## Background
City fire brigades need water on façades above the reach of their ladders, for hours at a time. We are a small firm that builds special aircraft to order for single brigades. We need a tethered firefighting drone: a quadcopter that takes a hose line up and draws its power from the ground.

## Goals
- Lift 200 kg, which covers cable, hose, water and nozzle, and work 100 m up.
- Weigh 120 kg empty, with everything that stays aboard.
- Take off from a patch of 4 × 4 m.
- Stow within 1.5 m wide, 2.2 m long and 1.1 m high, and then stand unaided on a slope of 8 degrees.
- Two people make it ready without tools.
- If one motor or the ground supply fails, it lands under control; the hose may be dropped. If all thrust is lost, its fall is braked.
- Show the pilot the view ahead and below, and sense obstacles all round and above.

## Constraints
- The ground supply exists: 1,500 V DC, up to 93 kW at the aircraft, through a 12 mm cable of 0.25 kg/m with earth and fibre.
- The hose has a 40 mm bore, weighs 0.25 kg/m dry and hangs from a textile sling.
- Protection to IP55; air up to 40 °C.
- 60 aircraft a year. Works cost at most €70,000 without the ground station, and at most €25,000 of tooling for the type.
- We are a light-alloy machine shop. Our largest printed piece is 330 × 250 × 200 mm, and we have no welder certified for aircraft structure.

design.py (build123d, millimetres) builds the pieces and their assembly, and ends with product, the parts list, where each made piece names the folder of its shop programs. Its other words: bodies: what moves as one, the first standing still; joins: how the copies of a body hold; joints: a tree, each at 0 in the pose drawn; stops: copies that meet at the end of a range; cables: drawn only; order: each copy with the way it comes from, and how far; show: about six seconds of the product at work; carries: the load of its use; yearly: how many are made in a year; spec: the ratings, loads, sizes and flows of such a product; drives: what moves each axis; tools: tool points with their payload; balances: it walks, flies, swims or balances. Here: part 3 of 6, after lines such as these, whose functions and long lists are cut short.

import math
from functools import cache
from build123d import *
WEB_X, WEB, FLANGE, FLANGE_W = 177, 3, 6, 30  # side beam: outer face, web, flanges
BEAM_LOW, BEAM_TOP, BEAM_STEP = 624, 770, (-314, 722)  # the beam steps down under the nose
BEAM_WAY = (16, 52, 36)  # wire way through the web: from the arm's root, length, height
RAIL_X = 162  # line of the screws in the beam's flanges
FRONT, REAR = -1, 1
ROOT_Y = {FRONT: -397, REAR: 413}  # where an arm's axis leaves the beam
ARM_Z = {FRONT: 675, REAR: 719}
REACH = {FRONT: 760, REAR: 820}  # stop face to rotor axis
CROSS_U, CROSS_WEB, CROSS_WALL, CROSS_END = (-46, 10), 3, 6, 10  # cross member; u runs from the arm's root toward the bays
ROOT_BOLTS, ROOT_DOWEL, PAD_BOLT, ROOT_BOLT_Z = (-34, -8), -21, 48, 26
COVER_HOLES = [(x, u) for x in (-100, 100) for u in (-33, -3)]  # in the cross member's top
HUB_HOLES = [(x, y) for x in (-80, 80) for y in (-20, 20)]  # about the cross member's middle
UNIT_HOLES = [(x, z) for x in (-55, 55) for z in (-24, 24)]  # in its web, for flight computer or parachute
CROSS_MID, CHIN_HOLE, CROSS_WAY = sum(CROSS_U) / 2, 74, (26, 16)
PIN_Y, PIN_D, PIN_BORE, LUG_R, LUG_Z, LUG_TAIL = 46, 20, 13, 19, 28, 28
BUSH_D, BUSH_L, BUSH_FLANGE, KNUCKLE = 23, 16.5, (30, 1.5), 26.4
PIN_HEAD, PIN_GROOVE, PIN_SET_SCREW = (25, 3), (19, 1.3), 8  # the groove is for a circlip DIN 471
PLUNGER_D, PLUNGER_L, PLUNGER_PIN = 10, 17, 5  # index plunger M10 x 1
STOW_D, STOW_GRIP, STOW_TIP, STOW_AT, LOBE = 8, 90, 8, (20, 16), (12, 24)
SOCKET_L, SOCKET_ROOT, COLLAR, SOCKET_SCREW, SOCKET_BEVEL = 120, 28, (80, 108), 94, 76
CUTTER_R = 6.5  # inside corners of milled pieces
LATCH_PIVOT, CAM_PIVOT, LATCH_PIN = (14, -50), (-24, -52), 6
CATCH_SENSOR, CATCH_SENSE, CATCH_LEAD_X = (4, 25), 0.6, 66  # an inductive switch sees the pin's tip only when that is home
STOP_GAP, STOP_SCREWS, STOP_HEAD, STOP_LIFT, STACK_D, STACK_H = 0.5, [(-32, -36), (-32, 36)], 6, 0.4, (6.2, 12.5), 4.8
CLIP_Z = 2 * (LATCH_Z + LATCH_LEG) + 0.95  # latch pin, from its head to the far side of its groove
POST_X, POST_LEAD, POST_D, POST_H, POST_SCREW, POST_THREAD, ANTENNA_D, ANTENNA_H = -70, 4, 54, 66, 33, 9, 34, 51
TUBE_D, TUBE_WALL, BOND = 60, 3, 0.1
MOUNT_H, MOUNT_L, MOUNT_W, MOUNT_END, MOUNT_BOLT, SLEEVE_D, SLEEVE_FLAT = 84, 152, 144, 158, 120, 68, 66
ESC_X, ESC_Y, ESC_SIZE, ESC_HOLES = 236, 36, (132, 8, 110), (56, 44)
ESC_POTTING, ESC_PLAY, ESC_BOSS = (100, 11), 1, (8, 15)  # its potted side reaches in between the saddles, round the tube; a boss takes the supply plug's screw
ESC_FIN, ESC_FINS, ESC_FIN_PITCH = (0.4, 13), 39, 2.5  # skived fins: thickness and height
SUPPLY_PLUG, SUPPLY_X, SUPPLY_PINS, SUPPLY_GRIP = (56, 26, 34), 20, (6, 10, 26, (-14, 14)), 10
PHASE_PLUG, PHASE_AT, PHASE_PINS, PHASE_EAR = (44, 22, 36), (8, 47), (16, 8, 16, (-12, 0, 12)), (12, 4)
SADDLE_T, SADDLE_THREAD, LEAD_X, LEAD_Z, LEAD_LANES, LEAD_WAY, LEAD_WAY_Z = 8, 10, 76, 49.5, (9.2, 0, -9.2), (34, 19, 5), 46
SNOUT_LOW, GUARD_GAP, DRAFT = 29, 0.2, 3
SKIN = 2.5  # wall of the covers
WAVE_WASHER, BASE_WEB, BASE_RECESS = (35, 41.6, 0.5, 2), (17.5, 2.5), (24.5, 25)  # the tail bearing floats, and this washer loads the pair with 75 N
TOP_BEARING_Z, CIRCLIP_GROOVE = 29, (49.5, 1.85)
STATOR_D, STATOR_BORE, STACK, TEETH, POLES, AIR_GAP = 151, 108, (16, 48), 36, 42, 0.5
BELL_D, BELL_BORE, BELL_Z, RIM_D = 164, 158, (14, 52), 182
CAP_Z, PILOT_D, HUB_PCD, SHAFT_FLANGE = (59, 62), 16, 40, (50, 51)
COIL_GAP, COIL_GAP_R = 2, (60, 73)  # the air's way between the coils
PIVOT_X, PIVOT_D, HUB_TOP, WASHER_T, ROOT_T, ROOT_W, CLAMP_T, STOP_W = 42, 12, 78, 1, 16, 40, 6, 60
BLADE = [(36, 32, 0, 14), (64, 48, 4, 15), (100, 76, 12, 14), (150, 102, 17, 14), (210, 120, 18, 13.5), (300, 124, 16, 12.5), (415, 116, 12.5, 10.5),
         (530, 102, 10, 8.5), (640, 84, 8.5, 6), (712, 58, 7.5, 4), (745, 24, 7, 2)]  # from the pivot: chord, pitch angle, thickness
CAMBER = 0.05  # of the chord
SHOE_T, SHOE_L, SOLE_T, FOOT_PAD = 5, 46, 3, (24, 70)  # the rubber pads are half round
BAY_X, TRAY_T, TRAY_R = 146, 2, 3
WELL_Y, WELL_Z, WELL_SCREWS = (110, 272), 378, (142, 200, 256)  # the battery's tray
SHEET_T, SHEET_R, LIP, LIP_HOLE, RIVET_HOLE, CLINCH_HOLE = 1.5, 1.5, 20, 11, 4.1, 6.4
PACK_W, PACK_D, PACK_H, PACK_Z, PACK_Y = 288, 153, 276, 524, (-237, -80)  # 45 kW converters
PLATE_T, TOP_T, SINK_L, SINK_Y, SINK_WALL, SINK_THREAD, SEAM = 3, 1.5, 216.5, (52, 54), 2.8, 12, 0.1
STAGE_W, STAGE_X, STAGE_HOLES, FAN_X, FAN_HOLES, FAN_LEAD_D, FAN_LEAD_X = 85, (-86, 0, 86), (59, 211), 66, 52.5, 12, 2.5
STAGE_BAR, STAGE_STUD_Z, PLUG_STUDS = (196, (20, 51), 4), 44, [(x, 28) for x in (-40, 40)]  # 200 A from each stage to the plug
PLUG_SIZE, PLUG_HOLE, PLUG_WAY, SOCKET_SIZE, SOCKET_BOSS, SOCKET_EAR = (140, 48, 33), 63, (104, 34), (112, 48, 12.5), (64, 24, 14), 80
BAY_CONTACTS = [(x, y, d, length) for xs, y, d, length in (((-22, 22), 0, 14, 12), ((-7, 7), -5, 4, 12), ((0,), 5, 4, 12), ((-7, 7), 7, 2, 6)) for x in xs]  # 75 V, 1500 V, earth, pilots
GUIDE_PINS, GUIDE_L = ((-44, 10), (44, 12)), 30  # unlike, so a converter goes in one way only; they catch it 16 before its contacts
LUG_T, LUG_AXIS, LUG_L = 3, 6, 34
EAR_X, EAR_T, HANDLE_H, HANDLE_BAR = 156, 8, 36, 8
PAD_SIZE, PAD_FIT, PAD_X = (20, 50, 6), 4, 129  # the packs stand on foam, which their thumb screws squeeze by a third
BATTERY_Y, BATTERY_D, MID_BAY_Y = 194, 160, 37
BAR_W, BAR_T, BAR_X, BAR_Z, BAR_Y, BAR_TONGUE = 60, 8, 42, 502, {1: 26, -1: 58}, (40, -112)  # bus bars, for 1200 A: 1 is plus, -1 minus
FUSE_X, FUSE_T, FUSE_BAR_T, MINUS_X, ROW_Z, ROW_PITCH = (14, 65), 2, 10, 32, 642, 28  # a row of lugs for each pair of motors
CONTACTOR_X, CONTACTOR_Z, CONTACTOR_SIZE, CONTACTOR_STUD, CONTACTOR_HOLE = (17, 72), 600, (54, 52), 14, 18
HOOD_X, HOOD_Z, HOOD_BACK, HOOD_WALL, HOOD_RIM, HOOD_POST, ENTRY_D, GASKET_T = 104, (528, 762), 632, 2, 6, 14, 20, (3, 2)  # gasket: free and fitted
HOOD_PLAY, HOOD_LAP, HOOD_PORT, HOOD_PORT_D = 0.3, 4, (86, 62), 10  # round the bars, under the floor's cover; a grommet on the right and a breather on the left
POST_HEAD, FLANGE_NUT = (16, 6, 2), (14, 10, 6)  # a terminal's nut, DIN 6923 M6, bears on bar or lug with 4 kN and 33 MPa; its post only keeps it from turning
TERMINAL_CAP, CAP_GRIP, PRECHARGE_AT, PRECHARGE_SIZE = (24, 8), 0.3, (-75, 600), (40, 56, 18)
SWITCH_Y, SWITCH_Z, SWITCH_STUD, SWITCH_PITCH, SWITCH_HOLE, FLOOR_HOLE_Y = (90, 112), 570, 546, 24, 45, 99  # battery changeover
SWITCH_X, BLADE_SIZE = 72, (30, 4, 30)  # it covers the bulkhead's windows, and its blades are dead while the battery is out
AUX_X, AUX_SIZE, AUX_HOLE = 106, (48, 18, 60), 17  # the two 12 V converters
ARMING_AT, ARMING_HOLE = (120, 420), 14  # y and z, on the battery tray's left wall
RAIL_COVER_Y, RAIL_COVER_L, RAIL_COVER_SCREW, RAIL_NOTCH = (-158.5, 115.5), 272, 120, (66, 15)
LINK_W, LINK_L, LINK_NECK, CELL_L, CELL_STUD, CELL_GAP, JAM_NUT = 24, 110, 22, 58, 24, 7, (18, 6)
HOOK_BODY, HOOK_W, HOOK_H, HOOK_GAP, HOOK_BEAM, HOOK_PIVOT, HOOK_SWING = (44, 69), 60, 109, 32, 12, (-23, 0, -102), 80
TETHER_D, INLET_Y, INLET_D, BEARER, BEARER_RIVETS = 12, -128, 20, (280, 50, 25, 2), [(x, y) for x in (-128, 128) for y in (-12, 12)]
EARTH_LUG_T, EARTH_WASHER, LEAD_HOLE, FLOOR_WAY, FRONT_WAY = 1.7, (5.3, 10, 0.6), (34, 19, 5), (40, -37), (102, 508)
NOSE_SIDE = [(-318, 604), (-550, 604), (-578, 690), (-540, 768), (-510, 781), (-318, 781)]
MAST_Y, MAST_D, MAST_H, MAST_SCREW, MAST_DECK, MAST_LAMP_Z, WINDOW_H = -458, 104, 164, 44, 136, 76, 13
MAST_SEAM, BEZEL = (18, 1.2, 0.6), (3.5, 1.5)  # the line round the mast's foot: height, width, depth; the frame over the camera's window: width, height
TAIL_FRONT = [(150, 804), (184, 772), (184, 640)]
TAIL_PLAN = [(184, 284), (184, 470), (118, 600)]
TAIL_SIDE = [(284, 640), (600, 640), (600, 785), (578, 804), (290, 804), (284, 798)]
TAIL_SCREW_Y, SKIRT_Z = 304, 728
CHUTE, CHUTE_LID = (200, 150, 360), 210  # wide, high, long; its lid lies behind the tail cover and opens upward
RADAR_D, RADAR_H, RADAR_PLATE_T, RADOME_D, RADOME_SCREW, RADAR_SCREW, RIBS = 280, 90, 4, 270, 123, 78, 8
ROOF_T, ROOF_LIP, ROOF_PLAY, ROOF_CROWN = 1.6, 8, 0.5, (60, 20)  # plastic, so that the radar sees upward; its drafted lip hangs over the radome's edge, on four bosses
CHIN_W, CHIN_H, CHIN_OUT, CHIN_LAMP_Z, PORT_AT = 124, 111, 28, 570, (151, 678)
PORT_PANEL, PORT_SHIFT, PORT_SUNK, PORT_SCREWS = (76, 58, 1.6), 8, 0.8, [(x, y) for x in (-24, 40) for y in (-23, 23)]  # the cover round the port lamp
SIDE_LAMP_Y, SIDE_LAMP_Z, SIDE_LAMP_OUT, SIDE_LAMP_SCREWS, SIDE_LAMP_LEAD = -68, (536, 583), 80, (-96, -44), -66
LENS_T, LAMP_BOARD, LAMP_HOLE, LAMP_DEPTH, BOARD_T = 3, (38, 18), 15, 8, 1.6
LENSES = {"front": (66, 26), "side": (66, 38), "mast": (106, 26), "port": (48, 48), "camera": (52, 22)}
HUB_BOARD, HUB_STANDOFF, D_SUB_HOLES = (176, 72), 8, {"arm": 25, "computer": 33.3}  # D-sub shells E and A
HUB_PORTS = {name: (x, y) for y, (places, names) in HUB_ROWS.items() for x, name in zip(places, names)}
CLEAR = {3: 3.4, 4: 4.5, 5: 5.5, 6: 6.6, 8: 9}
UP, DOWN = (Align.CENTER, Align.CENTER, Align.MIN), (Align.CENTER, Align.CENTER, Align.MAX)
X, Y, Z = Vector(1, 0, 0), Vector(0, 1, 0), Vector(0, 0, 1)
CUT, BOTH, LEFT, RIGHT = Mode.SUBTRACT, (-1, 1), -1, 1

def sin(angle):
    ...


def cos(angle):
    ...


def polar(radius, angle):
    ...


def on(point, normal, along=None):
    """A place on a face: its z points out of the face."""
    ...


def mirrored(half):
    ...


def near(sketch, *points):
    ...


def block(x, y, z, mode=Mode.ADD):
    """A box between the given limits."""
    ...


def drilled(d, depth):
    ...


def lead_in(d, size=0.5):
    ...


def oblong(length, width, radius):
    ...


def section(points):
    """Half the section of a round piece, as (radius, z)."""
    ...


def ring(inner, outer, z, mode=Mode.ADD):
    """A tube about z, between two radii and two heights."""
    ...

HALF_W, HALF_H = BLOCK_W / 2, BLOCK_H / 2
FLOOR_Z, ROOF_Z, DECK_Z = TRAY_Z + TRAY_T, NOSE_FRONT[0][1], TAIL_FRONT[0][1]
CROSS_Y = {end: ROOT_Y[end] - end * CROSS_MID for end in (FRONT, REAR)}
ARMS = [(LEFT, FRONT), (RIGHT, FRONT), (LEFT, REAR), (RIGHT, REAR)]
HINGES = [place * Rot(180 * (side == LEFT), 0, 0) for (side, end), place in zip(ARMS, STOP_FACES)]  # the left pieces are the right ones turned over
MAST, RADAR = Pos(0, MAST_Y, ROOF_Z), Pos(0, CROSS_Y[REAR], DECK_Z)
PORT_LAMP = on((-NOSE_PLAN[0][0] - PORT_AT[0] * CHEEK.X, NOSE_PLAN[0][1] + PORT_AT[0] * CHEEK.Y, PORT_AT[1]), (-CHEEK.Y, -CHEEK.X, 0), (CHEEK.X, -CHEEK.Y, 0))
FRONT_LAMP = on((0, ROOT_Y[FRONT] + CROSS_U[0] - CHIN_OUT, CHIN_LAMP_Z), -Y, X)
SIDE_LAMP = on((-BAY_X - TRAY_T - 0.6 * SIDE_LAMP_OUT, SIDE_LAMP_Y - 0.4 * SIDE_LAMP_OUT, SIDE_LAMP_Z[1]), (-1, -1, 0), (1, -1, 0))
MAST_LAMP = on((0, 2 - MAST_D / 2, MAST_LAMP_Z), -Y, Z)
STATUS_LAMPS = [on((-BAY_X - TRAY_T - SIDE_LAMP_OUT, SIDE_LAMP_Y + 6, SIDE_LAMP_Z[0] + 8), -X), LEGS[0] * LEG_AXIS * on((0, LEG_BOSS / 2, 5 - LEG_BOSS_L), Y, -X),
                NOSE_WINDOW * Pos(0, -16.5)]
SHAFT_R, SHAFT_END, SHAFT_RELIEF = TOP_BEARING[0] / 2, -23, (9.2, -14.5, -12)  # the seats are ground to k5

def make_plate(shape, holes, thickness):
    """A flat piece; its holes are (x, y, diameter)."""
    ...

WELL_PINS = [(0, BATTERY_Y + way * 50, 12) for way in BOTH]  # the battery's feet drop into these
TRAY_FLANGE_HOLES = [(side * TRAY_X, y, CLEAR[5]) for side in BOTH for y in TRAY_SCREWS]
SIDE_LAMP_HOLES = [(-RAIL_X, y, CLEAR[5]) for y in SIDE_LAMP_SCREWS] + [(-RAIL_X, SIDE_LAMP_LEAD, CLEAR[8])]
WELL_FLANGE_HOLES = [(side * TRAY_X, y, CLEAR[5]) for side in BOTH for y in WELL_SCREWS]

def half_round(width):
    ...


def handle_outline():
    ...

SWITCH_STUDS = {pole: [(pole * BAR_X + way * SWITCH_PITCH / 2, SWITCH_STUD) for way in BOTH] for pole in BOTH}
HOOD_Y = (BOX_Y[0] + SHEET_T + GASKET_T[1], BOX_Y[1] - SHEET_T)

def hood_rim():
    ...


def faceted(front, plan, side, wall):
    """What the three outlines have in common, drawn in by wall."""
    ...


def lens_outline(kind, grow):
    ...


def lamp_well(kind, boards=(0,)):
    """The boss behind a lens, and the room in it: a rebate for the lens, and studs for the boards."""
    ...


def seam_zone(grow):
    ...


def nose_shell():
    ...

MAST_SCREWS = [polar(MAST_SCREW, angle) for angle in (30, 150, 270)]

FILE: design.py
def make_cheek(side):
    with BuildPart() as cheek:
        add(nose_shell())
        add(seam_zone(0), mode=CUT)
        block((0, -side * 300), (-700, 0), (500, 900), CUT)
        if side == LEFT:  # the round lamp, in a sunk panel
            boss, room = lamp_well("port")
            add(PORT_LAMP * boss)
            add(PORT_LAMP * room, mode=CUT)
            extrude(PORT_LAMP * Pos(PORT_SHIFT, 0) * oblong(PORT_PANEL[0] + 0.6, PORT_PANEL[1] + 0.6, 6.3), -PORT_SUNK, mode=CUT)
            with Locations(*[PORT_LAMP * Pos(x, y, -PORT_SUNK) for x, y in PORT_SCREWS]):
                Cylinder(3.5, 8, align=DOWN)
                drilled(2.3, 6.5)
    return cheek.part


def make_port_cover():
    return make_plate(Pos(PORT_SHIFT, 0) * oblong(*PORT_PANEL[:2], 6), [(0, 0, LENSES["port"][0] + 0.6)] + [(x, y, 3.2) for x, y in PORT_SCREWS], PORT_PANEL[2])


def make_left_cheek():
    return make_cheek(LEFT)


def make_right_cheek():
    return make_cheek(RIGHT)


def make_tail_cover(side):
    front, top = TAIL_PLAN[0][1], ARM_Z[REAR] + HALF_H
    open_front = [*TAIL_FRONT[:2], (TAIL_FRONT[2][0], 600)]
    open_side = [(front, 600), (TAIL_SIDE[1][0], 600), *TAIL_SIDE[2:]]
    wells = [(x, ROOT_Y[REAR] - u, top) for x, u in COVER_HOLES if x > 0]
    with BuildPart() as pillars:
        with Locations(*wells, (RAIL_X, TAIL_SCREW_Y, BEAM_TOP)):
            Cylinder(8, 50, align=UP)
        add(faceted(TAIL_FRONT, TAIL_PLAN, TAIL_SIDE, 1), mode=Mode.INTERSECT)
    with BuildPart() as cover:
        add(faceted(TAIL_FRONT, TAIL_PLAN, TAIL_SIDE, 0))
        add(faceted(open_front, TAIL_PLAN, open_side, SKIN), mode=CUT)
        block((0, 200), (front, 508), (600, SKIRT_Z), CUT)
        block((0, 200), (350, 508), (600, top + 3), CUT)  # the fork comes out here
        block((0, WEB_X + 2), (front, front + 10), (600, BEAM_TOP + 1), CUT)
        add(pillars.part)
        block((-200, 0.2), (0, 700), (600, 900), CUT)  # two prints
        block((0, CHUTE[0] / 2 + 1), (570, 610), (600, ARM_Z[REAR] + CHUTE[1] / 2 + 2), CUT)  # the parachute stands out here
        with Locations(*[(x, y, DECK_Z) for x, y, z in wells]):
            drilled(CLEAR[5], DECK_Z - top)
        with Locations((RAIL_X, TAIL_SCREW_Y, DECK_Z)):
            drilled(11, DECK_Z - BEAM_TOP - 4)
            drilled(CLEAR[5], DECK_Z - BEAM_TOP)
        with Locations(RADAR * Pos(0, -50)):
            drilled(24, SKIN)
        with Locations(*[RADAR * Pos(x, y) for x, y in RADAR_SCREWS + RADOME_SCREWS]):  # room for the screws' tips
            drilled(6, SKIN)
        if side == LEFT:
            mirror(cover.part, Plane.YZ, mode=Mode.REPLACE)
    return cover.part


def make_left_tail_cover():
    return make_tail_cover(LEFT)


def make_right_tail_cover():
    return make_tail_cover(RIGHT)


def make_rail_cover():
    """Its origin lies on the beam's top, on the line of the screws."""
    inner, outer, low = -14, TAIL_FRONT[1][0] - RAIL_X, SKIRT_Z - BEAM_TOP
    with BuildPart() as cover:
        with BuildSketch(Plane.XZ):
            Polygon((inner, 0), (inner, 22), (8, 22), (outer, 4), (outer, low), (outer - SKIN, low), (outer - SKIN, 0), align=None)
        extrude(amount=RAIL_COVER_L / 2, both=True)
        with BuildSketch(Plane.XZ):
            Polygon((inner + SKIN, 0), (inner + SKIN, 22 - SKIN), (7, 22 - SKIN), (outer - SKIN, 3), (outer - SKIN, 0), align=None)
        extrude(amount=RAIL_COVER_SCREW - 8, both=True, mode=CUT)
        for way in BOTH:  # notches for the packs' ears, and for finger and thumb
            y = way * (PACK_Y[1] - PACK_Y[0]) / 2
            block((inner, RAIL_NOTCH[1]), (y - RAIL_NOTCH[0] / 2, y + RAIL_NOTCH[0] / 2), (0, 30), CUT)
            with Locations((0, way * RAIL_COVER_SCREW, 22)):
                drilled(11, 18)
                drilled(CLEAR[5], 22)
    return cover.part


SCANNER_SCREWS = [(-38, 0), (38, 0)]


def make_sensor_mast():
    radius = MAST_D / 2
    boss, room = lamp_well("mast", (-26, 26))
    with BuildPart() as mast:
        Cylinder(radius, MAST_H, align=UP)
        Cylinder(radius - SKIN, MAST_H, align=UP, mode=CUT)
        ring(radius - MAST_SEAM[2], radius + 1, (MAST_SEAM[0], MAST_SEAM[0] + MAST_SEAM[1]), CUT)
        with Locations((0, 0, MAST_DECK)):  # the scanner's deck
            Cylinder(radius - 1, 3, align=DOWN)
            with Locations(*SCANNER_SCREWS):
                Cylinder(4, 10, align=DOWN)
                drilled(2.3, 8)
            drilled(30, 3)
        with Locations(*MAST_SCREWS):
            Cylinder(6.5, 16, align=UP)
        with Locations(*[on((x, y, 0), -Z) for x, y in MAST_SCREWS]):
            drilled(3.3, 13)
        add(MAST_LAMP * Pos(0, 0, -1.5) * boss)
        add(MAST_LAMP * room, mode=CUT)
    return mast.part


WINDOW_SECTION = [(MAST_D / 2, 0), (MAST_D / 2, WINDOW_H), (MAST_D / 2 - SKIN, WINDOW_H), (MAST_D / 2 - SKIN, 0)]


def make_scanner_window():
    with BuildPart() as window:
        revolve(section(WINDOW_SECTION))
    return window.part


def make_mast_cap():
    radius = MAST_D / 2
    with BuildPart() as cap:
        Cylinder(radius, 7, align=UP)
        fillet(cap.edges().sort_by(Axis.Z)[-1], 4)
        Cylinder(radius - SKIN - 0.3, 2, align=DOWN)
        with Locations((0, 0, 4)):
            drilled(MAST_D - 10, 6)
    return cap.part


RADOME_SCREWS = [polar(RADOME_SCREW, 45 + 90 * k) for k in range(4)]
RADAR_SCREWS = [polar(RADAR_SCREW, 90 + 120 * k) for k in range(3)]
ROOF_TAPER = sin(DRAFT) / cos(DRAFT)
ROOF_HOLE = Pos(RADOME_D / 2 + ROOF_PLAY + ROOF_TAPER * ROOF_LIP / 2, 0, -ROOF_LIP / 2) * Rot(0, 90 - DRAFT, 0)  # on the inside of the lip
ROOF_HOLES = [Rot(0, 0, 90 * k) * ROOF_HOLE * Pos(0, 0, ROOF_T) for k in range(4)]
RADAR_COVER_HOLES = [(x, CROSS_MID - u) for x, u in COVER_HOLES]


def make_radar_plate():
    with BuildPart() as plate:
        with BuildSketch():
            Circle(RADAR_D / 2)
            for d, places in ((CLEAR[5], RADAR_COVER_HOLES), (4, RADOME_SCREWS + RADAR_SCREWS), (130, [(0, 0)]), (36, [polar(98, a) for a in (60, 120, 240, 270, 300)])):
                with Locations(*places):
                    Circle(d / 2, mode=CUT)
        extrude(amount=RADAR_PLATE_T)
    return plate.part


def make_radome_half():  # two prints, parted under a rib
    radius = RADOME_D / 2
    with BuildPart() as radome:
        revolve(section([(radius - 18, 0), (radius, 0), (radius, RADAR_H), (radius - 8, RADAR_H), (radius - 8, RADAR_H - 2), (radius - 2, RADAR_H - 6), (radius - 2, 3),
                         (radius - 18, 3)]),
                revolution_arc=179.8)
        with Locations(*[(*polar(RADOME_SCREW, angle), 3) for angle in (22.5, 112.5)]):
            drilled(CLEAR[4], 3)
        with Locations(*[Pos(0, 0, RADAR_H) * Rot(0, 0, angle) * ROOF_HOLE for angle in (67.5, 157.5)]):  # bosses for the roof's screws
            with Locations((0, 0, -0.1)):
                Cylinder(3.5, 10, align=DOWN)
            drilled(2.3, 11)
    return radome.part


def make_radome_rib():
    inner, outer, top = RADOME_D / 2 + BOND, RADAR_D / 2, RADAR_H - ROOF_LIP - 1
    with BuildPart() as rib:
        revolve(Rot(0, 0, -5) * section([(inner, 0), (outer, 0), (outer, top - 4), (outer - 2, top), (inner, top)]), revolution_arc=10)
        block((outer - 1.5, outer + 1), (-2, 2), (0, RADAR_H), CUT)
    return rib.part


def roof_inside(low=-ROOF_LIP - 2):
    """The section of the room under the radar's roof, down to a height."""
    foot, shoulder = [(RADOME_D / 2 + ROOF_PLAY - ROOF_TAPER * z, z) for z in (low, 6)]
    with BuildSketch() as room:
        Polygon(*mirrored([foot, shoulder, ROOF_CROWN]), align=None)
        fillet(near(room, *mirrored([shoulder])), 6)
        fillet(near(room, *mirrored([ROOF_CROWN])), 200)
    return room.sketch


def make_radar_roof():
    with BuildPart() as roof:
        with BuildSketch(Plane.XZ):
            add(roof_inside())
            offset(amount=ROOF_T)
            add(roof_inside(), mode=CUT)
            with Locations((0, -ROOF_LIP)):
                Rectangle(RADOME_D, RADOME_D, align=(Align.MIN, Align.MIN), mode=Mode.INTERSECT)
        revolve()
        with Locations(*ROOF_HOLES):
            drilled(CLEAR[3], 2 * ROOF_T)
    return roof.part


def make_chin_housing():
    top, y = ARM_Z[FRONT] - HALF_H, (ROOT_Y[FRONT] + CROSS_U[0], ROOT_Y[FRONT] + CROSS_U[1])
    step = NOSE_SIDE[0][1] - 2
    boss, room = lamp_well("front")
    with BuildPart() as chin:
        block((-CHIN_W / 2, CHIN_W / 2), (y[0] - CHIN_OUT, y[1]), (top - CHIN_H, top))
        chamfer([e for e in chin.edges() if e.center().Z < top - 1], 5)
        block((-CHIN_W, CHIN_W), (y[0] - CHIN_OUT, y[0]), (step, top), CUT)  # the nose lies over this step
        block((5 - CHIN_W / 2, CHIN_W / 2 - 5), (y[0] + 3, y[1] - 3), (top - CHIN_H + 5, top), CUT)
        block((5 - CHIN_W / 2, CHIN_W / 2 - 5), (y[0] - CHIN_OUT + 3, y[1] - 3), (top - CHIN_H + 5, step - 3), CUT)
        for side in BOTH:
            block((side * (CHIN_W / 2 - 3), side * (CHIN_HOLE + 9)), (CROSS_Y[FRONT] - 14, CROSS_Y[FRONT] + 14), (top - 5, top))
            with Locations((side * CHIN_HOLE, CROSS_Y[FRONT], top)):
                drilled(CLEAR[5], 5)
        block((-30, 30), (y[1] - 5, y[1]), (top - 70, top), CUT)  # cable way
        add(FRONT_LAMP * boss)
        add(FRONT_LAMP * room, mode=CUT)
    return chin.part


def make_side_lamp_housing():
    wall, top = -BAY_X - TRAY_T - 0.3, BEAM_LOW - TRAY_T
    out, y = SIDE_LAMP_OUT - 0.3, SIDE_LAMP_Y
    boss, room = lamp_well("side")
    with BuildPart() as housing:
        for inset, mode in ((0, Mode.ADD), (SKIN, CUT)):
            with BuildSketch(Plane.XY.offset(SIDE_LAMP_Z[0] + inset)):
                Polygon((wall, y - out + 1.4 * inset), (wall - out + 1.2 * inset, y + 0.2 * inset), (wall - out + 1.2 * inset, y + 12), (wall, y + 50 - 1.2 * inset), align=None)
            extrude(amount=top - SIDE_LAMP_Z[0] - (inset + 4 if inset else 0), mode=mode)
        with BuildSketch(Plane.XZ):  # clears the tray's bend
            Polygon((wall + 1, top - 5), (wall + 1, top + 1), (wall - 5, top + 1), align=None)
        extrude(amount=200, mode=CUT)
        add(SIDE_LAMP * boss)
        add(SIDE_LAMP * room, mode=CUT)
        for x, y, d in SIDE_LAMP_HOLES:
            with Locations((x, y, top)):
                drilled(d, 4)
        with Locations(*[(-RAIL_X, y, SIDE_LAMP_Z[0] + SKIN) for y in SIDE_LAMP_SCREWS]):  # drains, and the driver's way
            drilled(12, SKIN)
        with Locations(STATUS_LAMPS[0]):
            drilled(4, 5)
    return housing.part


def make_lens(kind):
    with BuildPart() as lens:
        extrude(lens_outline(kind, 0), -LENS_T)
    return lens.part


def make_front_lens():
    return make_lens("front")


def make_side_lens():
    return make_lens("side")


def make_mast_lens():
    return make_lens("mast")


def make_port_lens():
    return make_lens("port")


def make_camera_window():
    return make_lens("camera")


def make_board(size, holes, d):
    return make_plate(oblong(*size, 2), [(x, y, d) for x, y in holes], BOARD_T)


LAMP_HOLES = [(way * LAMP_HOLE, 0) for way in BOTH]


def make_lamp_board():
    return make_board(LAMP_BOARD, LAMP_HOLES, 3.2)


def make_hub_board():
    shells = [(x + way * pitch / 2, y) for kind, pitch in D_SUB_HOLES.items() for port, (x, y) in HUB_PORTS.items() if port.split()[0] == kind for way in BOTH]
    return make_board(HUB_BOARD, HUB_HOLES + shells, 3.2)


# Bought pieces
CAP_HEADS = {4: (7, 3), 5: (8.5, 4), 6: (10, 5), 8: (13, 6)}  # ISO 4762: head, key
BUTTON_HEADS = {3: (5.7, 1.65, 2), 4: (7.6, 2.2, 2.5), 5: (9.5, 2.75, 3), 6: (10.5, 3.3, 4), 8: (14, 4.4, 5)}  # ISO 7380: head, height, key
TAPPING_HEADS = {2.9: (5.5, 2.4), 4.2: (8, 3.5), 4.8: (9.2, 3.7)}
NUTS = {6: (10, 5.2, 7), 8: (13, 6.8, 9.2), 10: (16, 8.4, 11.4)}  # ISO 7040: flats, hexagon, height


def hexagon(flats, z):
    with BuildSketch(Plane.XY.offset(z)) as shape:
        RegularPolygon(flats / 2, 6, major_radius=False)
    return shape.sketch


def shank(size, length):
    return [(0, -length), (size / 2 - 0.5, -length), (size / 2, 0.5 - length), (size / 2, 0)]


def make_cap_screw(size, length):
    head, key = CAP_HEADS[size]
    with BuildPart() as screw:
        revolve(section([*shank(size, length), (head / 2, 0), (head / 2, 0.9 * size), (head / 2 - 0.1 * size, size), (0, size)]))
        extrude(hexagon(key, size), -0.55 * size, mode=CUT)
    return screw.part


def make_button_screw(size, length):
    head, height, key = BUTTON_HEADS[size]
    with BuildPart() as screw:
        revolve(section([*shank(size, length), (head / 2, 0), (head / 2, 0.15 * height), (0.42 * head, 0.55 * height), (0.25 * head, height), (0, height)]))
        extrude(hexagon(key, height), -0.6 * height, mode=CUT)
    return screw.part


def make_tapping_screw(size, length):
    head, height = TAPPING_HEADS[size]
    with BuildPart() as screw:
        revolve(section([(0, -length), (0.1 * size, -length), (size / 2, 0.8 * size - length), (size / 2, 0), (head / 2, 0), (head / 2, 0.6 * height),
                         (0.33 * head, height), (0, height)]))
        with Locations(Pos(0, 0, height), Pos(0, 0, height) * Rot(0, 0, 90)):
            Box(0.5 * head, 0.12 * head, height, mode=CUT)
    return screw.part


def make_lock_nut(size):
    flats, hexagon_h, height = NUTS[size]
    with BuildPart() as nut:
        extrude(hexagon(flats, 0), hexagon_h)
        with Locations((0, 0, hexagon_h)):
            Cone(0.47 * flats, 0.4 * flats, height - hexagon_h, align=UP)
        Hole(size / 2)
    return nut.part


CONE_WASHERS = {6: (14, 1.5), 8: (18, 2)}  # DIN 6796, pressed flat


def make_terminal_screw(size, length):
    """A button head with a captive conical washer; its origin lies under the washer."""
    outside, thickness = CONE_WASHERS[size]
    with BuildPart() as screw:
        add(Pos(0, 0, thickness) * make_button_screw(size, length))
        Cylinder(outside / 2, thickness, align=UP)
    return screw.part


def flanged_hexagon(height):
    with BuildPart() as head:
        revolve(section([(0, 0), (FLANGE_NUT[0] / 2, 0), (FLANGE_NUT[0] / 2, 1.1), (4.8, 2.1), (0, 2.1)]))
        extrude(hexagon(FLANGE_NUT[1], 0), height)
    return head.part


def make_flange_bolt():
    with BuildPart() as bolt:
        add(flanged_hexagon(6.6))
        revolve(section([*shank(6, 16), (0, 0)]))
    return bolt.part


def make_flange_nut():
    with BuildPart() as nut:
        add(flanged_hexagon(FLANGE_NUT[2]))
        Hole(3)
    return nut.part


def make_thin_nut(size, flats, height):
    with BuildPart() as nut:
        extrude(hexagon(flats, 0), height)
        Hole(size / 2)
    return nut.part


def make_clinch_nut():
    with BuildPart() as nut:
        ring(2.5, 4.35, (0, 2))
        ring(2.5, CLINCH_HOLE / 2, (-0.9, 0))
    return nut.part


def make_terminal_cap():
    """It grips the washer of an M8 terminal screw, and its lip is bedded in sealant on the bar's coat."""
    (outside, height), (washer, thickness) = TERMINAL_CAP, CONE_WASHERS[8]
    with BuildPart() as cap:
        Cylinder(outside / 2, height, align=UP)
        Cylinder(washer / 2 - CAP_GRIP, thickness + BUTTON_HEADS[8][1] + 0.1, align=UP, mode=CUT)
    return cap.part


def make_breather():
    with BuildPart() as vent:
        Cylinder(HOOD_PORT_D / 2 + 1.5, 3, align=UP)
        Cylinder(HOOD_PORT_D / 2, HOOD_WALL, align=DOWN)
    return vent.part


def make_rivet(grip):
    """A blind rivet, as set."""
    with BuildPart() as rivet:
        revolve(section([(1, 1.3), (2.4, 1.1), (4, 0.3), (4, 0), (2, 0), (2, -grip), (2.9, -grip), (2.9, -grip - 2), (2, -grip - 4), (1, -grip - 4)]))
    return rivet.part


def make_eye_bolt():
    with BuildPart() as bolt:
        revolve(section([*shank(8, 20), (10, 0), (10, 3), (6, 7), (0, 7)]))
        with Locations(on((0, 0, 18), X)):
            Torus(13, 3.5)
    return bolt.part


SHOULDER_THREAD = 16


def make_shoulder_screw(length):
    """ISO 7379, 12 mm shoulder, M10; its origin lies under the head."""
    tip = -length - SHOULDER_THREAD
    with BuildPart() as screw:
        revolve(section([(0, tip), (4.2, tip), (5, tip + 0.8), (5, -length - 3), (3.95, -length - 3), (3.95, -length), (5.98, -length), (5.98, 0),
                         (9, 0), (9, 7.3), (8.3, 8), (0, 8)]))
        extrude(hexagon(6, 8), -5, mode=CUT)
    return screw.part


def make_disc_spring():
    """DIN 2093 C 25, drawn unloaded; its inner edge stands on z = 0."""
    with BuildPart() as spring:
        revolve(section([(6.1, 0), (12.5, 0.9), (12.5, 1.6), (6.1, 0.7)]))
    return spring.part


def make_spring_stack():
    """Six disc springs DIN 2093 A 12.5 in series, 6 high when free; drawn as their screw's nut holds them."""
    (inner, outer), pitch = [d / 2 for d in STACK_D], (STACK_H + STOP_LIFT) / 6
    cone = pitch - 0.7
    with BuildPart() as stack:
        ring(inner, outer, (0, 6 * pitch))
        for k in range(7):
            mouth, root = (inner, outer - 0.4) if k % 2 else (outer, inner + 0.4)
            revolve(section([(mouth, k * pitch - cone), (mouth, k * pitch + cone), (root, k * pitch)]), mode=CUT)
    return stack.part


def make_set_screw():
    with BuildPart() as screw:
        revolve(section([*shank(6, PIN_SET_SCREW), (0, 0)]))
        extrude(hexagon(3, 0), -3.1, mode=CUT)
    return screw.part


def make_plunger_body():
    with BuildPart() as body:
        revolve(section([*shank(PLUNGER_D, PLUNGER_L), (0, 0)]))
        extrude(hexagon(13, 0), 6)
        Hole(PLUNGER_PIN / 2 + 0.03)
    return body.part


def make_plunger_knob():
    """Drawn with the pin out."""
    with BuildPart() as knob:
        revolve(section([*shank(PLUNGER_PIN, PLUNGER_L + PLUNGER_PIN), (PLUNGER_PIN / 2, 6.3), (6.5, 6.3), (6.5, 13), (10.5, 18), (10.5, 21), (7, 25), (0, 26.3)]))
    return knob.part


def make_stow_pin():
    """Its origin lies under the shoulder. It is drawn with its button pressed and its two balls in"""
    with BuildPart() as pin:
        revolve(section([*shank(STOW_D, STOW_GRIP + STOW_TIP), (6, 0), (6, 2.5), (7, 2.5), (7, 9), (11, 13), (11, 16), (9.5, 17.5), (4, 17.5), (4, 18.5), (0, 18.5)]))
    return pin.part


def make_pin_circlip():
    inner = PIN_GROOVE[0] / 2
    with BuildPart() as clip:
        with BuildSketch():
            with Locations((0, 0.5)):
                Circle(inner + 2.1)
            Rectangle(11.6, inner + 3.5, align=(Align.CENTER, Align.MAX))
            Circle(inner, mode=CUT)
            Rectangle(3.6, 2 * inner, align=(Align.CENTER, Align.MAX), mode=CUT)
        extrude(amount=1.2)
    return clip.part


def make_wave_washer():
    inner, outer, thickness, height = WAVE_WASHER
    wave = (height - thickness) / 2
    rims = [Edge.make_spline([(*polar(d / 2, angle), wave + wave * cos(3 * angle)) for angle in range(0, 360, 10)], periodic=True) for d in (inner, outer)]
    with BuildPart() as washer:
        extrude(Face.make_surface_from_curves(*rims), thickness, dir=Z)
    return washer.part


def make_latch_pin():
    """Its origin lies under the head."""
    with BuildPart() as pin:
        revolve(section([*shank(LATCH_PIN - 0.02, CLIP_Z + 2.5), (4.5, 0), (4.5, 1.5), (4, 2), (0, 2)]))
        ring(2.5, LATCH_PIN, (-CLIP_Z, 0.75 - CLIP_Z), CUT)
    return pin.part


def make_e_clip():
    with BuildPart() as clip:
        with BuildSketch():
            Circle(5.5)
            Circle(2.5, mode=CUT)
            Rectangle(6, 4.1, align=(Align.MIN, Align.CENTER), mode=CUT)
        extrude(amount=0.7)
    return clip.part


def make_pack_pad():
    with BuildPart() as pad:
        Box(*PAD_SIZE, align=UP)
    return pad.part


def make_thumb_screw():
    with BuildPart() as screw:
        revolve(section([*shank(5, 16), (5, 0), (5, 7.5), (10, 7.5), (10, 11.5), (0, 11.5)]))
    return screw.part


def make_standoff():
    with BuildPart() as standoff:
        extrude(hexagon(5.5, 0), HUB_STANDOFF)
        Cylinder(1.5, 6, align=DOWN)
        with Locations((0, 0, HUB_STANDOFF)):
            drilled(3, 6)
    return standoff.part


def make_dowel(d, length):
    with BuildPart() as dowel:
        Cylinder(d / 2, length, align=UP)
        chamfer(dowel.edges().filter_by(GeomType.CIRCLE), d / 10)
    return dowel.part


def make_ring(bore, outside, height):
    with BuildPart() as piece:
        Cylinder(outside / 2, height, align=UP)
        if bore:
            Hole(bore / 2)
    return piece.part


def make_hinge_bush():
    with BuildPart() as bush:
        ring(PIN_D / 2, BUSH_D / 2, (BUSH_FLANGE[1] - BUSH_L, 0))
        ring(PIN_D / 2, BUSH_FLANGE[0] / 2, (0, BUSH_FLANGE[1]))
    return bush.part


def make_grommet(length, width, radius, panel, wall=1.2):
    """For a hole of these sizes; its collar stands on z = 0."""
    with BuildPart() as grommet:
        extrude(oblong(length + 3, width + 3, radius + 1.5), 1.5)
        extrude(oblong(length, width, radius), -panel)
        extrude(oblong(length - 2 * wall, width - 2 * wall, radius - wall), panel, both=True, mode=CUT)
    return grommet.part


def make_fan_grommet():
    with BuildPart() as grommet:
        Cylinder(FAN_LEAD_D / 2 + 1.5, 1.5, align=UP)
        Cylinder(FAN_LEAD_D / 2, TOP_T, align=DOWN)
        with GridLocations(2 * FAN_LEAD_X, 0, 2, 1):
            Hole(1.5)
    return grommet.part


def make_edge_strip():
    with BuildPart() as strip:
        with BuildSketch():
            RectangleRounded(*BEAM_WAY[1:], CUTTER_R)
            offset(amount=-1, mode=CUT)
        extrude(amount=WEB)
    return strip.part


def make_hood_gasket():
    with BuildPart() as gasket:
        extrude(hood_rim(), GASKET_T[0], dir=Z)
    return gasket.part


def make_foot_pad():
    with BuildPart() as pad:
        extrude(Plane.YZ * half_round(FOOT_PAD[0]), FOOT_PAD[1], dir=X)
    return pad.part


def make_circlip():
    with BuildPart() as clip:
        with BuildSketch():
            Circle(CIRCLIP_GROOVE[0] / 2)
            with Locations((0, -0.9)):
                Circle(21.2, mode=CUT)
            Rectangle(7.3, 30, align=(Align.CENTER, Align.MAX), mode=CUT)
        extrude(amount=1.75)
    return clip.part


def make_shaft_nut():
    with BuildPart() as nut:
        revolve(section([(SHAFT_R, 0), (13, 0), (16, 1.7), (16, 6), (SHAFT_R, 6)]))
        with PolarLocations(16, 4):
            Box(4, 4, 14, mode=CUT)
    return nut.part


def make_stator():
    with BuildPart() as stator:
        with BuildSketch(Plane.XY.offset(STACK[0])):
            Circle(STATOR_D / 2)
            Circle(STATOR_BORE / 2, mode=CUT)
            with PolarLocations(STATOR_D / 2, TEETH):
                Rectangle(7, 3, mode=CUT)
        extrude(amount=STACK[1] - STACK[0])
        ring(58, 71, (STACK[0] - 3.5, STACK[1] + 3.5))  # winding heads
        with PolarLocations(COIL_GAP_R[0], TEETH):
            Box(COIL_GAP_R[1] - COIL_GAP_R[0], COIL_GAP, CAP_Z[0], align=(Align.MIN, Align.CENTER, Align.MIN), mode=CUT)
        block((62, LEAD_X), (-15, 15), (3.2, 13))  # the phase leads start here
    return stator.part


def make_magnet_ring():
    with BuildPart() as magnets:
        with BuildSketch(Plane.XY.offset(STACK[0] - 1)):
            Circle(BELL_BORE / 2 - 0.05)
            Circle(STATOR_D / 2 + AIR_GAP, mode=CUT)
            with PolarLocations(STATOR_D / 2 + AIR_GAP, POLES):
                Rectangle(4, 1.5, mode=CUT)
        extrude(amount=STACK[1] - STACK[0] + 1)
    return magnets.part


def aerofoil(x, chord, pitch, thickness):
    """A blade's section; the pitch axis lies at 40% of the chord, and the leading edge toward +y."""
    steps = (0.01, 0.08, 0.25, 0.5, 0.75, 1)
    half = [thickness * (1.48 * s ** 0.5 - 0.63 * s - 1.76 * s ** 2 + 1.42 * s ** 3 - 0.51 * s ** 4) + 0.3 * s for s in steps]
    camber = [4 * min(CAMBER, 0.006 * pitch) * chord * s * (1 - s) for s in steps]
    upper, lower = [[(chord * (0.4 - s), rise + way * h) for s, h, rise in zip(steps, half, camber)] for way in (1, -1)]
    with BuildSketch(Plane(on((x, 0, 0), X, Y) * Rot(0, 0, pitch))) as foil:
        with BuildLine():
            Spline(*upper[::-1], (0.4 * chord, 0), *lower)
            Line(upper[-1], lower[-1])
        make_face()
    return foil.sketch


def make_blade(spin):
    with BuildPart() as blade:
        with BuildSketch():
            Circle(ROOT_W / 2 - 1)
            Polygon((0, 1 - ROOT_W / 2), (22, -ROOT_W / 2), (44, -ROOT_W / 2), (50, -14), (50, 12), (40, ROOT_W / 2), (22, ROOT_W / 2), (0, ROOT_W / 2 - 1), align=None)
        extrude(amount=ROOT_T / 2, both=True)
        loft([aerofoil(*row) for row in BLADE])
        Hole(PIVOT_D / 2 + 0.03)
        if spin < 0:
            mirror(blade.part, Plane.XZ, mode=Mode.REPLACE)
    return blade.part

def make_arm_tube(end):
    """Drawn about its pod's origin."""
    with BuildPart() as tube:
        with BuildSketch(Plane.YZ.offset(MOUNT_L / 2)):
            Circle(TUBE_D / 2)
            Circle(TUBE_D / 2 - TUBE_WALL, mode=CUT)
        extrude(amount=REACH[end] - SOCKET_ROOT - MOUNT_L / 2)
        with BuildSketch(Plane.XZ):  # the controllers' supply plugs stand in these windows
            with Locations((ESC_X + SUPPLY_X, 0)):
                RectangleRounded(SUPPLY_PLUG[0] + 4, SUPPLY_PLUG[1] + 2, 6)
        extrude(amount=TUBE_D, both=True, mode=CUT)
        with Locations(on((MOUNT_BOLT, 0, 0), Y), on((REACH[end] - SOCKET_SCREW, 0, 0), Z)):
            Hole(CLEAR[6] / 2)
        with Locations(on((REACH[end] - CATCH_LEAD_X, 0, 0), Y)):  # for the catch sensor's lead
            Hole(CATCH_SENSOR[0] / 2)
    return tube.part


def female(size, depth, *places):
    """The tapped holes of a bought unit: their size, depth and places."""
    return [(size, depth, place) for place in places]


def bore_threads(threads):
    for size, depth, place in threads:
        with Locations(place):
            drilled(size, depth)


def contacts(place, pins, mode=Mode.ADD):
    """Pins that stand on a face, or the holes that take them: x, y, diameter and length."""
    for x, y, d, length in pins:
        with Locations(place * Pos(x, y)):
            Cylinder(d / 2, length, align=UP, mode=mode)


SUPPLY_SOCKET, PHASE_SOCKET = on((SUPPLY_X, 0, 0), -Y, X), on((PHASE_AT[0], -ESC_Y, PHASE_AT[1]), -X, Y)
SUPPLY_LOCK, PHASE_LOCK = Pos(0, 0, SUPPLY_GRIP - SUPPLY_PINS[0]), on(((PHASE_PLUG[0] + PHASE_EAR[0]) / 2, -PHASE_EAR[1], -PHASE_PINS[0] / 2), -Y)  # under the screws' heads
CONTROLLER_THREADS = female(4, 7.5, SUPPLY_SOCKET * SUPPLY_LOCK * Pos(0, 0, -SUPPLY_GRIP), PHASE_SOCKET * PHASE_LOCK * Pos(0, 0, -PHASE_EAR[1]))


def keyed_nose(size):
    """A plug's nose, with one corner cut off as its key."""
    length, width = size[0] - 6, size[1] - 6
    with BuildSketch() as nose:
        Rectangle(length, width)
        chamfer(near(nose, (length, width)), 4)
    return nose.sketch


def make_plug(size, pins):
    nose, d, length, places = pins
    with BuildPart() as plug:
        extrude(oblong(*size[:2], 5), size[2])
        extrude(keyed_nose(size), -nose)
        contacts(Pos(0, 0, -nose), [(x, 0, d, length + 1) for x in places], CUT)
    return plug.part


def make_supply_plug():
    with BuildPart() as plug:
        add(make_plug(SUPPLY_PLUG, SUPPLY_PINS))
        with Locations(SUPPLY_LOCK):
            Cylinder(4, SUPPLY_PLUG[2], align=UP, mode=CUT)
            drilled(CLEAR[4], SUPPLY_GRIP)
    return plug.part


def make_phase_plug():
    with BuildPart() as plug:
        add(make_plug(PHASE_PLUG, PHASE_PINS))
        block((PHASE_PLUG[0] / 2, PHASE_PLUG[0] / 2 + PHASE_EAR[0]), (-PHASE_EAR[1], 0), (2 - PHASE_PINS[0], 12))
        with Locations(PHASE_LOCK):
            drilled(CLEAR[4], PHASE_EAR[1])
    return plug.part


def make_motor_controller():
    length, depth, height = ESC_SIZE
    (x, z), (half_w, half_h) = PHASE_AT, [size / 2 for size in PHASE_PLUG[:2]]
    end, (plug_l, plug_w) = ESC_POTTING[0] / 2, [size / 2 + ESC_PLAY for size in SUPPLY_PLUG[:2]]
    with BuildPart() as controller:
        block((-end, end), (-ESC_POTTING[1], 0), (-height / 2, z - half_h))
        with Locations(on((-end, -ESC_Y, 0), X)):
            Cylinder(TUBE_D / 2 + ESC_PLAY, 2 * end, align=UP, mode=CUT)
        block((SUPPLY_X - plug_l, end), (-ESC_POTTING[1], 0), (-plug_w, plug_w), CUT)  # the supply plug stands here
        block((x, x + PHASE_PINS[0] + 6), (-ESC_Y - half_w, 0), (z - half_h, z + half_h))  # the phase socket, over the tube
        block((x, x + PHASE_PINS[0]), (half_w - ESC_Y, 0), (z, z + half_h), CUT)  # the plug's ear lies here
        block((-length / 2, length / 2), (0, depth), (-height / 2, height / 2))
        with Locations(on((SUPPLY_X, 0, 0), Y)):
            Cylinder(ESC_BOSS[0] / 2, ESC_BOSS[1], align=UP)
        with Locations((0, depth, 0)), GridLocations(ESC_FIN_PITCH, 0, ESC_FINS, 1):
            Box(*ESC_FIN, height - 10, align=(Align.CENTER, Align.MIN, Align.CENTER))
        with Locations(*[on((a * ESC_HOLES[0], depth, b * ESC_HOLES[1]), Y) for a in BOTH for b in BOTH]):
            drilled(CLEAR[4], depth)
        for place, size, (nose, d, pin, places) in ((SUPPLY_SOCKET, SUPPLY_PLUG, SUPPLY_PINS), (PHASE_SOCKET, PHASE_PLUG, PHASE_PINS)):
            extrude(place * keyed_nose(size), -nose, mode=CUT)
            contacts(place * Pos(0, 0, -nose), [(x, 0, d, pin) for x in places])
        bore_threads(CONTROLLER_THREADS)
    return controller.part


def make_antenna():
    with BuildPart() as antenna:
        Cylinder(ANTENNA_D / 2, ANTENNA_H, align=UP)
        fillet(antenna.edges().sort_by(Axis.Z)[-1], 5)
        Cylinder(ANTENNA_D / 2 - 1 - BOND, 5, align=DOWN)
    return antenna.part


STAGE_Z, PLUG_TOP, CONTACTOR_L = (52, 218), PLATE_T + PLUG_SIZE[2], HOOD_Y[1] - BAR_Y[1] - BAR_T
STAGE_THREADS = (female(5, 11, *[on((0, way * SINK_Y[0], z), Y * way) for way in BOTH for z in STAGE_HOLES])
                 + female(6, 12, *[on((0, way * PLUG_SIZE[1] / 2, STAGE_STUD_Z), Y * way) for way in BOTH]))
PLUG_THREADS = (female(5, 10, *[on((way * PLUG_HOLE, 0, PLATE_T), -Z) for way in BOTH])
                + female(6, 12, *[on((x, way * PLUG_SIZE[1] / 2, z), Y * way) for way in BOTH for x, z in PLUG_STUDS]))
SOCKET_THREADS = female(8, 12, *[on((way * BAR_X, 0, 0), -Z) for way in BOTH])
CHANGEOVER_THREADS = (female(8, 14, *[on((x, BAR_Y[pole] + BAR_T, z), -Y) for pole in BOTH for x, z in SWITCH_STUDS[pole]])
                      + female(5, 10, *[on((way * SWITCH_HOLE, FLOOR_HOLE_Y, FLOOR_Z), -Z) for way in BOTH]))
CONTACTOR_THREADS = (female(8, 14, *[Pos(0, way * CONTACTOR_STUD, CONTACTOR_L) for way in BOTH]) + female(5, 10, *[on((0, way * CONTACTOR_HOLE, 0), -Z) for way in BOTH]))
AUX_THREADS = female(5, 10, *[on((way * AUX_HOLE, 0, 0), -Z) for way in BOTH])
HOOK_THREADS = female(12, CELL_STUD - 3, Location())
UNIT_THREADS = female(5, 11, *[on((x, CROSS_U[0], z), Y) for x, z in UNIT_HOLES])
ARMING_THREADS = female(3, 6, *[on((0, way * ARMING_HOLE, 0), -Z) for way in BOTH])


def make_converter_stage():
    """Both its faces are bedded on the sinks in thermal paste."""
    with BuildPart() as stage:
        block((-STAGE_W / 2, STAGE_W / 2), (-SINK_Y[0], SINK_Y[0]), STAGE_Z)
        block((-12, 12), (-PLUG_SIZE[1] / 2, PLUG_SIZE[1] / 2), (PLUG_TOP + 1, STAGE_Z[0]))  # its plus and minus terminals
        bore_threads(STAGE_THREADS)
    return stage.part


def make_converter_plug():
    """A cap, which comes down over the socket's boss. The pins are on this side, which is dead when it is drawn."""
    rise = BAR_Z + BAR_T + SOCKET_SIZE[2] - PACK_Z - PLATE_T
    with BuildPart() as plug:
        extrude(Pos(0, 0, PLATE_T) * oblong(*PLUG_SIZE[:2], 4), PLUG_SIZE[2])
        extrude(Pos(0, 0, PLATE_T) * oblong(SOCKET_BOSS[0] + 0.6, SOCKET_BOSS[1] + 0.6, 3), rise + SOCKET_BOSS[2] + 0.5, mode=CUT)
        contacts(on((0, 0, PLATE_T + rise + SOCKET_BOSS[2] + 0.5), -Z, -X), BAY_CONTACTS)
        for x, d in GUIDE_PINS:
            with Locations(on((x, 0, PLATE_T), -Z)):
                drilled(d + 0.3, rise + GUIDE_L + 1)
                lead_in(d + 0.3, 1.5)
        bore_threads(PLUG_THREADS)
    return plug.part


def guide_pin(d, length):
    with BuildPart() as pin:
        revolve(section([(0, 0), (d / 2, 0), (d / 2, length - d / 2), (1.5, length), (0, length)]))
    return pin.part


def make_bay_socket():
    length, width, height = SOCKET_SIZE
    with BuildPart() as socket:
        extrude(oblong(2 * SOCKET_EAR + 14, 16, 4), 4)
        extrude(oblong(length, width, 4), height)
        extrude(oblong(*SOCKET_BOSS[:2], 3), height + SOCKET_BOSS[2])
        chamfer(socket.edges().group_by(Axis.Z)[-1], 1.5)
        contacts(on((0, 0, height + SOCKET_BOSS[2]), -Z, -X), BAY_CONTACTS, CUT)
        add([Pos(x, 0, height) * guide_pin(d, GUIDE_L) for x, d in GUIDE_PINS])
        with Locations((-SOCKET_EAR, 0), (SOCKET_EAR, 0)):
            Hole(CLEAR[4] / 2)
        bore_threads(SOCKET_THREADS)
    return socket.part


def make_contactor():
    with BuildPart() as contactor:
        Cylinder(CONTACTOR_SIZE[0] / 2, CONTACTOR_SIZE[1], align=UP)
        with GridLocations(0, 2 * CONTACTOR_STUD, 1, 2):
            Cylinder(10, CONTACTOR_L, align=UP)
        bore_threads(CONTACTOR_THREADS)
    return contactor.part


def make_motor_fuse():
    pitch = FUSE_X[1] - FUSE_X[0]
    with BuildPart() as fuse:
        add(make_plate(oblong(pitch + 17, 16, 3), [(way * pitch / 2, 0, CLEAR[6]) for way in BOTH], FUSE_T))
        with Locations((0, 0, FUSE_T / 2)):
            Box(29, 19, 10)
    return fuse.part


def make_fan():
    with BuildPart() as fan:
        with BuildSketch():
            RectangleRounded(120, 120, 6)
            Circle(57.8, mode=CUT)
            with GridLocations(2 * FAN_HOLES, 2 * FAN_HOLES, 2, 2):
                Circle(2.15, mode=CUT)
        extrude(amount=-25)
        with Locations(Pos(0, 0, -23.5), Pos(0, 0, -23.5) * Rot(0, 0, 90)):
            Box(118, 6, 3)
        with Locations((0, 0, -2)):
            Cylinder(21, 23, align=DOWN)
        with Locations(*[Rot(0, 0, 360 * k / 7) * Pos(37, 0, -11) * Rot(32, 0, 0) for k in range(7)]):
            Box(37, 22, 1.5)
    return fan.part


BATTERY_PORT = Pos(0, sum(SWITCH_Y) / 2 + 1, SWITCH_Z)
PLUG_BLADES = [BATTERY_PORT * Pos(way * 23, 0) for way in BOTH]  # the battery's floating contacts lie 10 deep in their slots
ENABLE_PIN = [(0, 0, 3, 14)]  # it makes last and breaks first: without it the pack's own switch is open
BATTERY_PINS = [(way * 48, BATTERY_PORT.position.Y) for way in BOTH]  # they find their funnels 15 before the blades meet the slots


def make_battery():
    """Drawn in its place."""
    front, low, top = BATTERY_Y - BATTERY_D / 2, WELL_Z + TRAY_T + PAD_FIT, PACK_Z + PACK_H
    with BuildPart() as battery:
        extrude(Pos(0, BATTERY_Y, low) * oblong(PACK_W, BATTERY_D, 8), top - low)
        chamfer(battery.edges().filter_by(Plane.XY), 3)
        extrude(on((0, BATTERY_Y, top), -Y, X) * handle_outline(), 12, both=True)
        block((-60, 60), (SWITCH_Y[0] + 5, front), (SWITCH_Z + 2, SWITCH_Z + 40))  # its socket
        with Locations(*PLUG_BLADES):
            Box(BLADE_SIZE[0] + 2, BLADE_SIZE[1], BLADE_SIZE[2] + 3, align=UP, mode=CUT)
        contacts(BATTERY_PORT * Pos(0, 0, 2), ENABLE_PIN, CUT)
        add([on((x, y, SWITCH_Z + 2), -Z) * guide_pin(8, 45) for x, y in BATTERY_PINS])
        for side in BOTH:
            block((side * PACK_W / 2, side * (EAR_X + 8)), (BATTERY_Y - 18, BATTERY_Y + 18), (BEAM_TOP, BEAM_TOP + EAR_T))
            with Locations((side * EAR_X, BATTERY_Y, BEAM_TOP + EAR_T)):
                drilled(CLEAR[5], EAR_T)
        add([on((x, y, low), -Z) * guide_pin(d - 0.8, PAD_FIT + 8) for x, y, d in WELL_PINS])
    return battery.part


def make_changeover():
    with BuildPart() as unit:
        block((-SWITCH_X, SWITCH_X), SWITCH_Y, (FLOOR_Z, SWITCH_Z))
        for pole in BOTH:
            extrude(on((pole * BAR_X, SWITCH_Y[0], SWITCH_STUD), -Y, X) * oblong(44, 20, 3), SWITCH_Y[0] - BAR_Y[pole] - BAR_T)
        with Locations(*PLUG_BLADES):
            Box(*BLADE_SIZE, align=UP)
        contacts(BATTERY_PORT, ENABLE_PIN)
        with Locations(*[(x, y, SWITCH_Z) for x, y in BATTERY_PINS]):
            drilled(8.3, 45)
            lead_in(8.3, 4)
        bore_threads(CHANGEOVER_THREADS)
    return unit.part


def make_aux_converter():
    with BuildPart() as unit:
        extrude(oblong(*AUX_SIZE[:2], 3), AUX_SIZE[2])
        bore_threads(AUX_THREADS)
    return unit.part


def make_earth_lug():
    with BuildPart() as lug:
        with BuildSketch():
            with Locations((4, 0)):
                SlotOverall(17.5, 9.5)
            Circle(2.65, mode=CUT)
        extrude(amount=EARTH_LUG_T)
        with Locations(on((10.25, 0, 2.8), X)):
            Cylinder(2.75, 8, align=UP)
    return lug.part


def make_cable_lug():
    with BuildPart() as lug:
        with BuildSketch():
            with Locations((5, 0)):
                SlotOverall(26, 16)
            Circle(3.2, mode=CUT)
        extrude(amount=LUG_T)
        with Locations(on((14, 0, LUG_AXIS), X)):
            Cylinder(LUG_AXIS - 0.2, LUG_L - 14, align=UP)
    return lug.part


def make_flight_computer():
    with BuildPart() as case:
        block((-66, 66), (CROSS_U[0] - 34, CROSS_U[0]), (-34, 34))
        with Locations(*[(x, CROSS_U[0] - 34, 0) for x in range(-56, 57, 14)]):
            Box(3, 16, 60)
        bore_threads(UNIT_THREADS)
    return case.part


def make_parachute():
    with BuildPart() as pack:
        extrude(on((0, CROSS_U[0], 0), -Y, X) * oblong(*CHUTE[:2], 10), CHUTE[2])
        extrude(Pos(0, CROSS_U[0] - CHUTE[2] + CHUTE_LID / 2 + 4, CHUTE[1] / 2) * oblong(CHUTE[0] - 24, CHUTE_LID, 12), 3)
        bore_threads(UNIT_THREADS)
    return pack.part


def make_radar():
    with BuildPart() as radar:
        Cylinder(85, 4, align=UP)
        Cylinder(70, 76, align=UP)
        with Locations(*RADAR_SCREWS):
            Hole(CLEAR[4] / 2)
    return radar.part


def make_laser_scanner():
    with BuildPart() as scanner:
        extrude(oblong(88, 20, 8), 3)
        Cylinder(32, 41, align=UP)
        with Locations(*SCANNER_SCREWS):
            Hole(1.6)
    return scanner.part


def make_pilot_camera():
    with BuildPart() as camera:
        extrude(Pos(0, 0, -24) * lens_outline("camera", -2 - BOND), 15)
        with Locations((0, 0, -9)):
            Cylinder(7, 5, align=UP)
    return camera.part


def make_down_camera():
    with BuildPart() as camera:
        extrude(oblong(45 - 2 * BOND, 45 - 2 * BOND, 11.5), 40)
        Cylinder(16, 6, align=DOWN)
    return camera.part


def make_load_cell():
    with BuildPart() as cell:
        Cylinder(22, CELL_L, align=DOWN)
        with Locations(*[(way * 23, 0, z) for way in BOTH for z in (0, -CELL_L)]):  # flats for a 36 mm spanner
            Box(10, 44, 24, mode=CUT)
        with Locations((0, 0, CELL_STUD)):
            Cylinder(6, CELL_L + 2 * CELL_STUD, align=DOWN)
    return cell.part


def make_hook_body():
    """Its beam carries the sling of a 40 mm hose, and drops it when the solenoid draws the pawl."""
    (width, height), roof = HOOK_BODY, HOOK_PIVOT[2] + HOOK_BEAM / 2
    with BuildPart() as hook:
        with BuildSketch(Plane.XZ) as face:
            Polygon(*mirrored([(HOOK_W / 2, -HOOK_H), (HOOK_W / 2, -height), (width / 2, 14 - height), (width / 2, 0)]), align=None)
            fillet(face.vertices().group_by(Axis.Y)[0], 5)
        extrude(amount=width / 2, both=True)
        block((-HOOK_GAP / 2, HOOK_GAP / 2), (-width, width), (-HOOK_H, -height), CUT)
        block((-HOOK_W, HOOK_W), (-HOOK_BEAM / 2 - 0.2, HOOK_BEAM / 2 + 0.2), (-HOOK_H, roof), CUT)
        with Locations(on(HOOK_PIVOT, Y)):
            Hole(4.03)
        bore_threads(HOOK_THREADS)
    return hook.part


def make_hook_beam():
    with BuildPart() as beam:
        with BuildSketch(Plane.XZ):
            with Locations((0, HOOK_PIVOT[2])):
                SlotCenterToCenter(-2 * HOOK_PIVOT[0], HOOK_BEAM)
        extrude(amount=HOOK_BEAM / 2, both=True)
        with Locations(on(HOOK_PIVOT, Y)):
            Cylinder(4, HOOK_BODY[0])
    return beam.part


# The pilots part after 3 of travel, and the power contacts after 23, while the nose is still 22 deep in the bore. The plug's contacts lie 15 deep
INLET_SLEEVE, INLET_BORE, INLET_HEAD, BREAKAWAY_L = 50, (24, 45), 33, 86
INLET_CONTACTS = [(x, y, d, length) for xs, y, d, length in (((-7, 7), 0, 5, 38), ((0,), 7, 5, 41), ((-2, 2), -8, 1.5, 18)) for x in xs]  # 1500 V, earth, pilots
INLET_FLOOR = on((0, 0, INLET_BORE[1]), -Z, -X)


def make_tether_inlet():
    """Its square flange lies between the bearer's flanges."""
    with BuildPart() as inlet:
        revolve(section([(0, -INLET_SLEEVE), (15, -INLET_SLEEVE), (15, 0), (INLET_D / 2, 0), (INLET_D / 2, 13), (8.5, 14.5), (8.5, INLET_HEAD), (0, INLET_HEAD)]))
        extrude(oblong(45.4, 45.4, 4), -4)
        with Locations(on((0, 0, -INLET_SLEEVE), -Z)):
            drilled(*INLET_BORE)
        contacts(Pos(0, 0, -INLET_SLEEVE) * INLET_FLOOR, INLET_CONTACTS)
    return inlet.part


def make_breakaway_plug():
    """With its bend restrictor."""
    with BuildPart() as plug:
        revolve(section([(0, -BREAKAWAY_L), (7, -BREAKAWAY_L), (11, -30), (15, -26), (15, 0), (INLET_BORE[0] / 2, 0), (INLET_BORE[0] / 2, INLET_BORE[1]), (0, INLET_BORE[1])]))
        contacts(INLET_FLOOR, INLET_CONTACTS, CUT)
    return plug.part


def make_potted_box(length, width, height):
    with BuildPart() as box:
        extrude(oblong(length, width, 3), height)
    return box.part


def make_arming_switch():
    with BuildPart() as switch:
        extrude(oblong(20, 44, 4), 12)
        extrude(Pos(0, 0, 12) * oblong(12, 32, 4), 9)
        bore_threads(ARMING_THREADS)
    return switch.part


def make_status_lamp():
    with BuildPart() as lamp:
        Cylinder(4.5, 8, align=UP)
        fillet(lamp.edges().sort_by(Axis.Z)[-1], 4)
    return lamp.part


def make_tether_plug():
    with BuildPart() as plug:
        revolve(section([(0, 0), (8, 0), (14, 36), (17, 40), (17, 80), (20, 80), (20, 110), (0, 110)]))
    return plug.part


# Places of the pieces that repeat
def at_each(parents, *places):
    return [parent * place for parent in parents for place in places]


def facing(way, *points):
    return [on(point, way) for point in points]


FRONT_HINGES, REAR_HINGES = HINGES[:2], HINGES[2:]
ROOTS = [(side, end, way) for side, end in ARMS for way in BOTH]
ROOT_DOWELS = [on((side * (WEB_X + 10), ROOT_Y[end] - end * ROOT_DOWEL, ARM_Z[end] + way * ROOT_BOLT_Z), -side * X) for side, end, way in ROOTS]
ROOT_SCREWS = [on((side * (WEB_X - WEB - CROSS_END), ROOT_Y[end] - end * u, ARM_Z[end] + way * ROOT_BOLT_Z), -side * X) for side, end, way in ROOTS for u in ROOT_BOLTS]
PAD_SCREWS = [on((side * (WEB_X - WEB), ROOT_Y[end] - end * PAD_BOLT, ARM_Z[end] + way * ROOT_BOLT_Z), -side * X) for side, end, way in ROOTS]
TRAY_BOLTS = facing(-Z, *[(x, y, BEAM_LOW - TRAY_T) for x, y, d in TRAY_FLANGE_HOLES + WELL_FLANGE_HOLES])
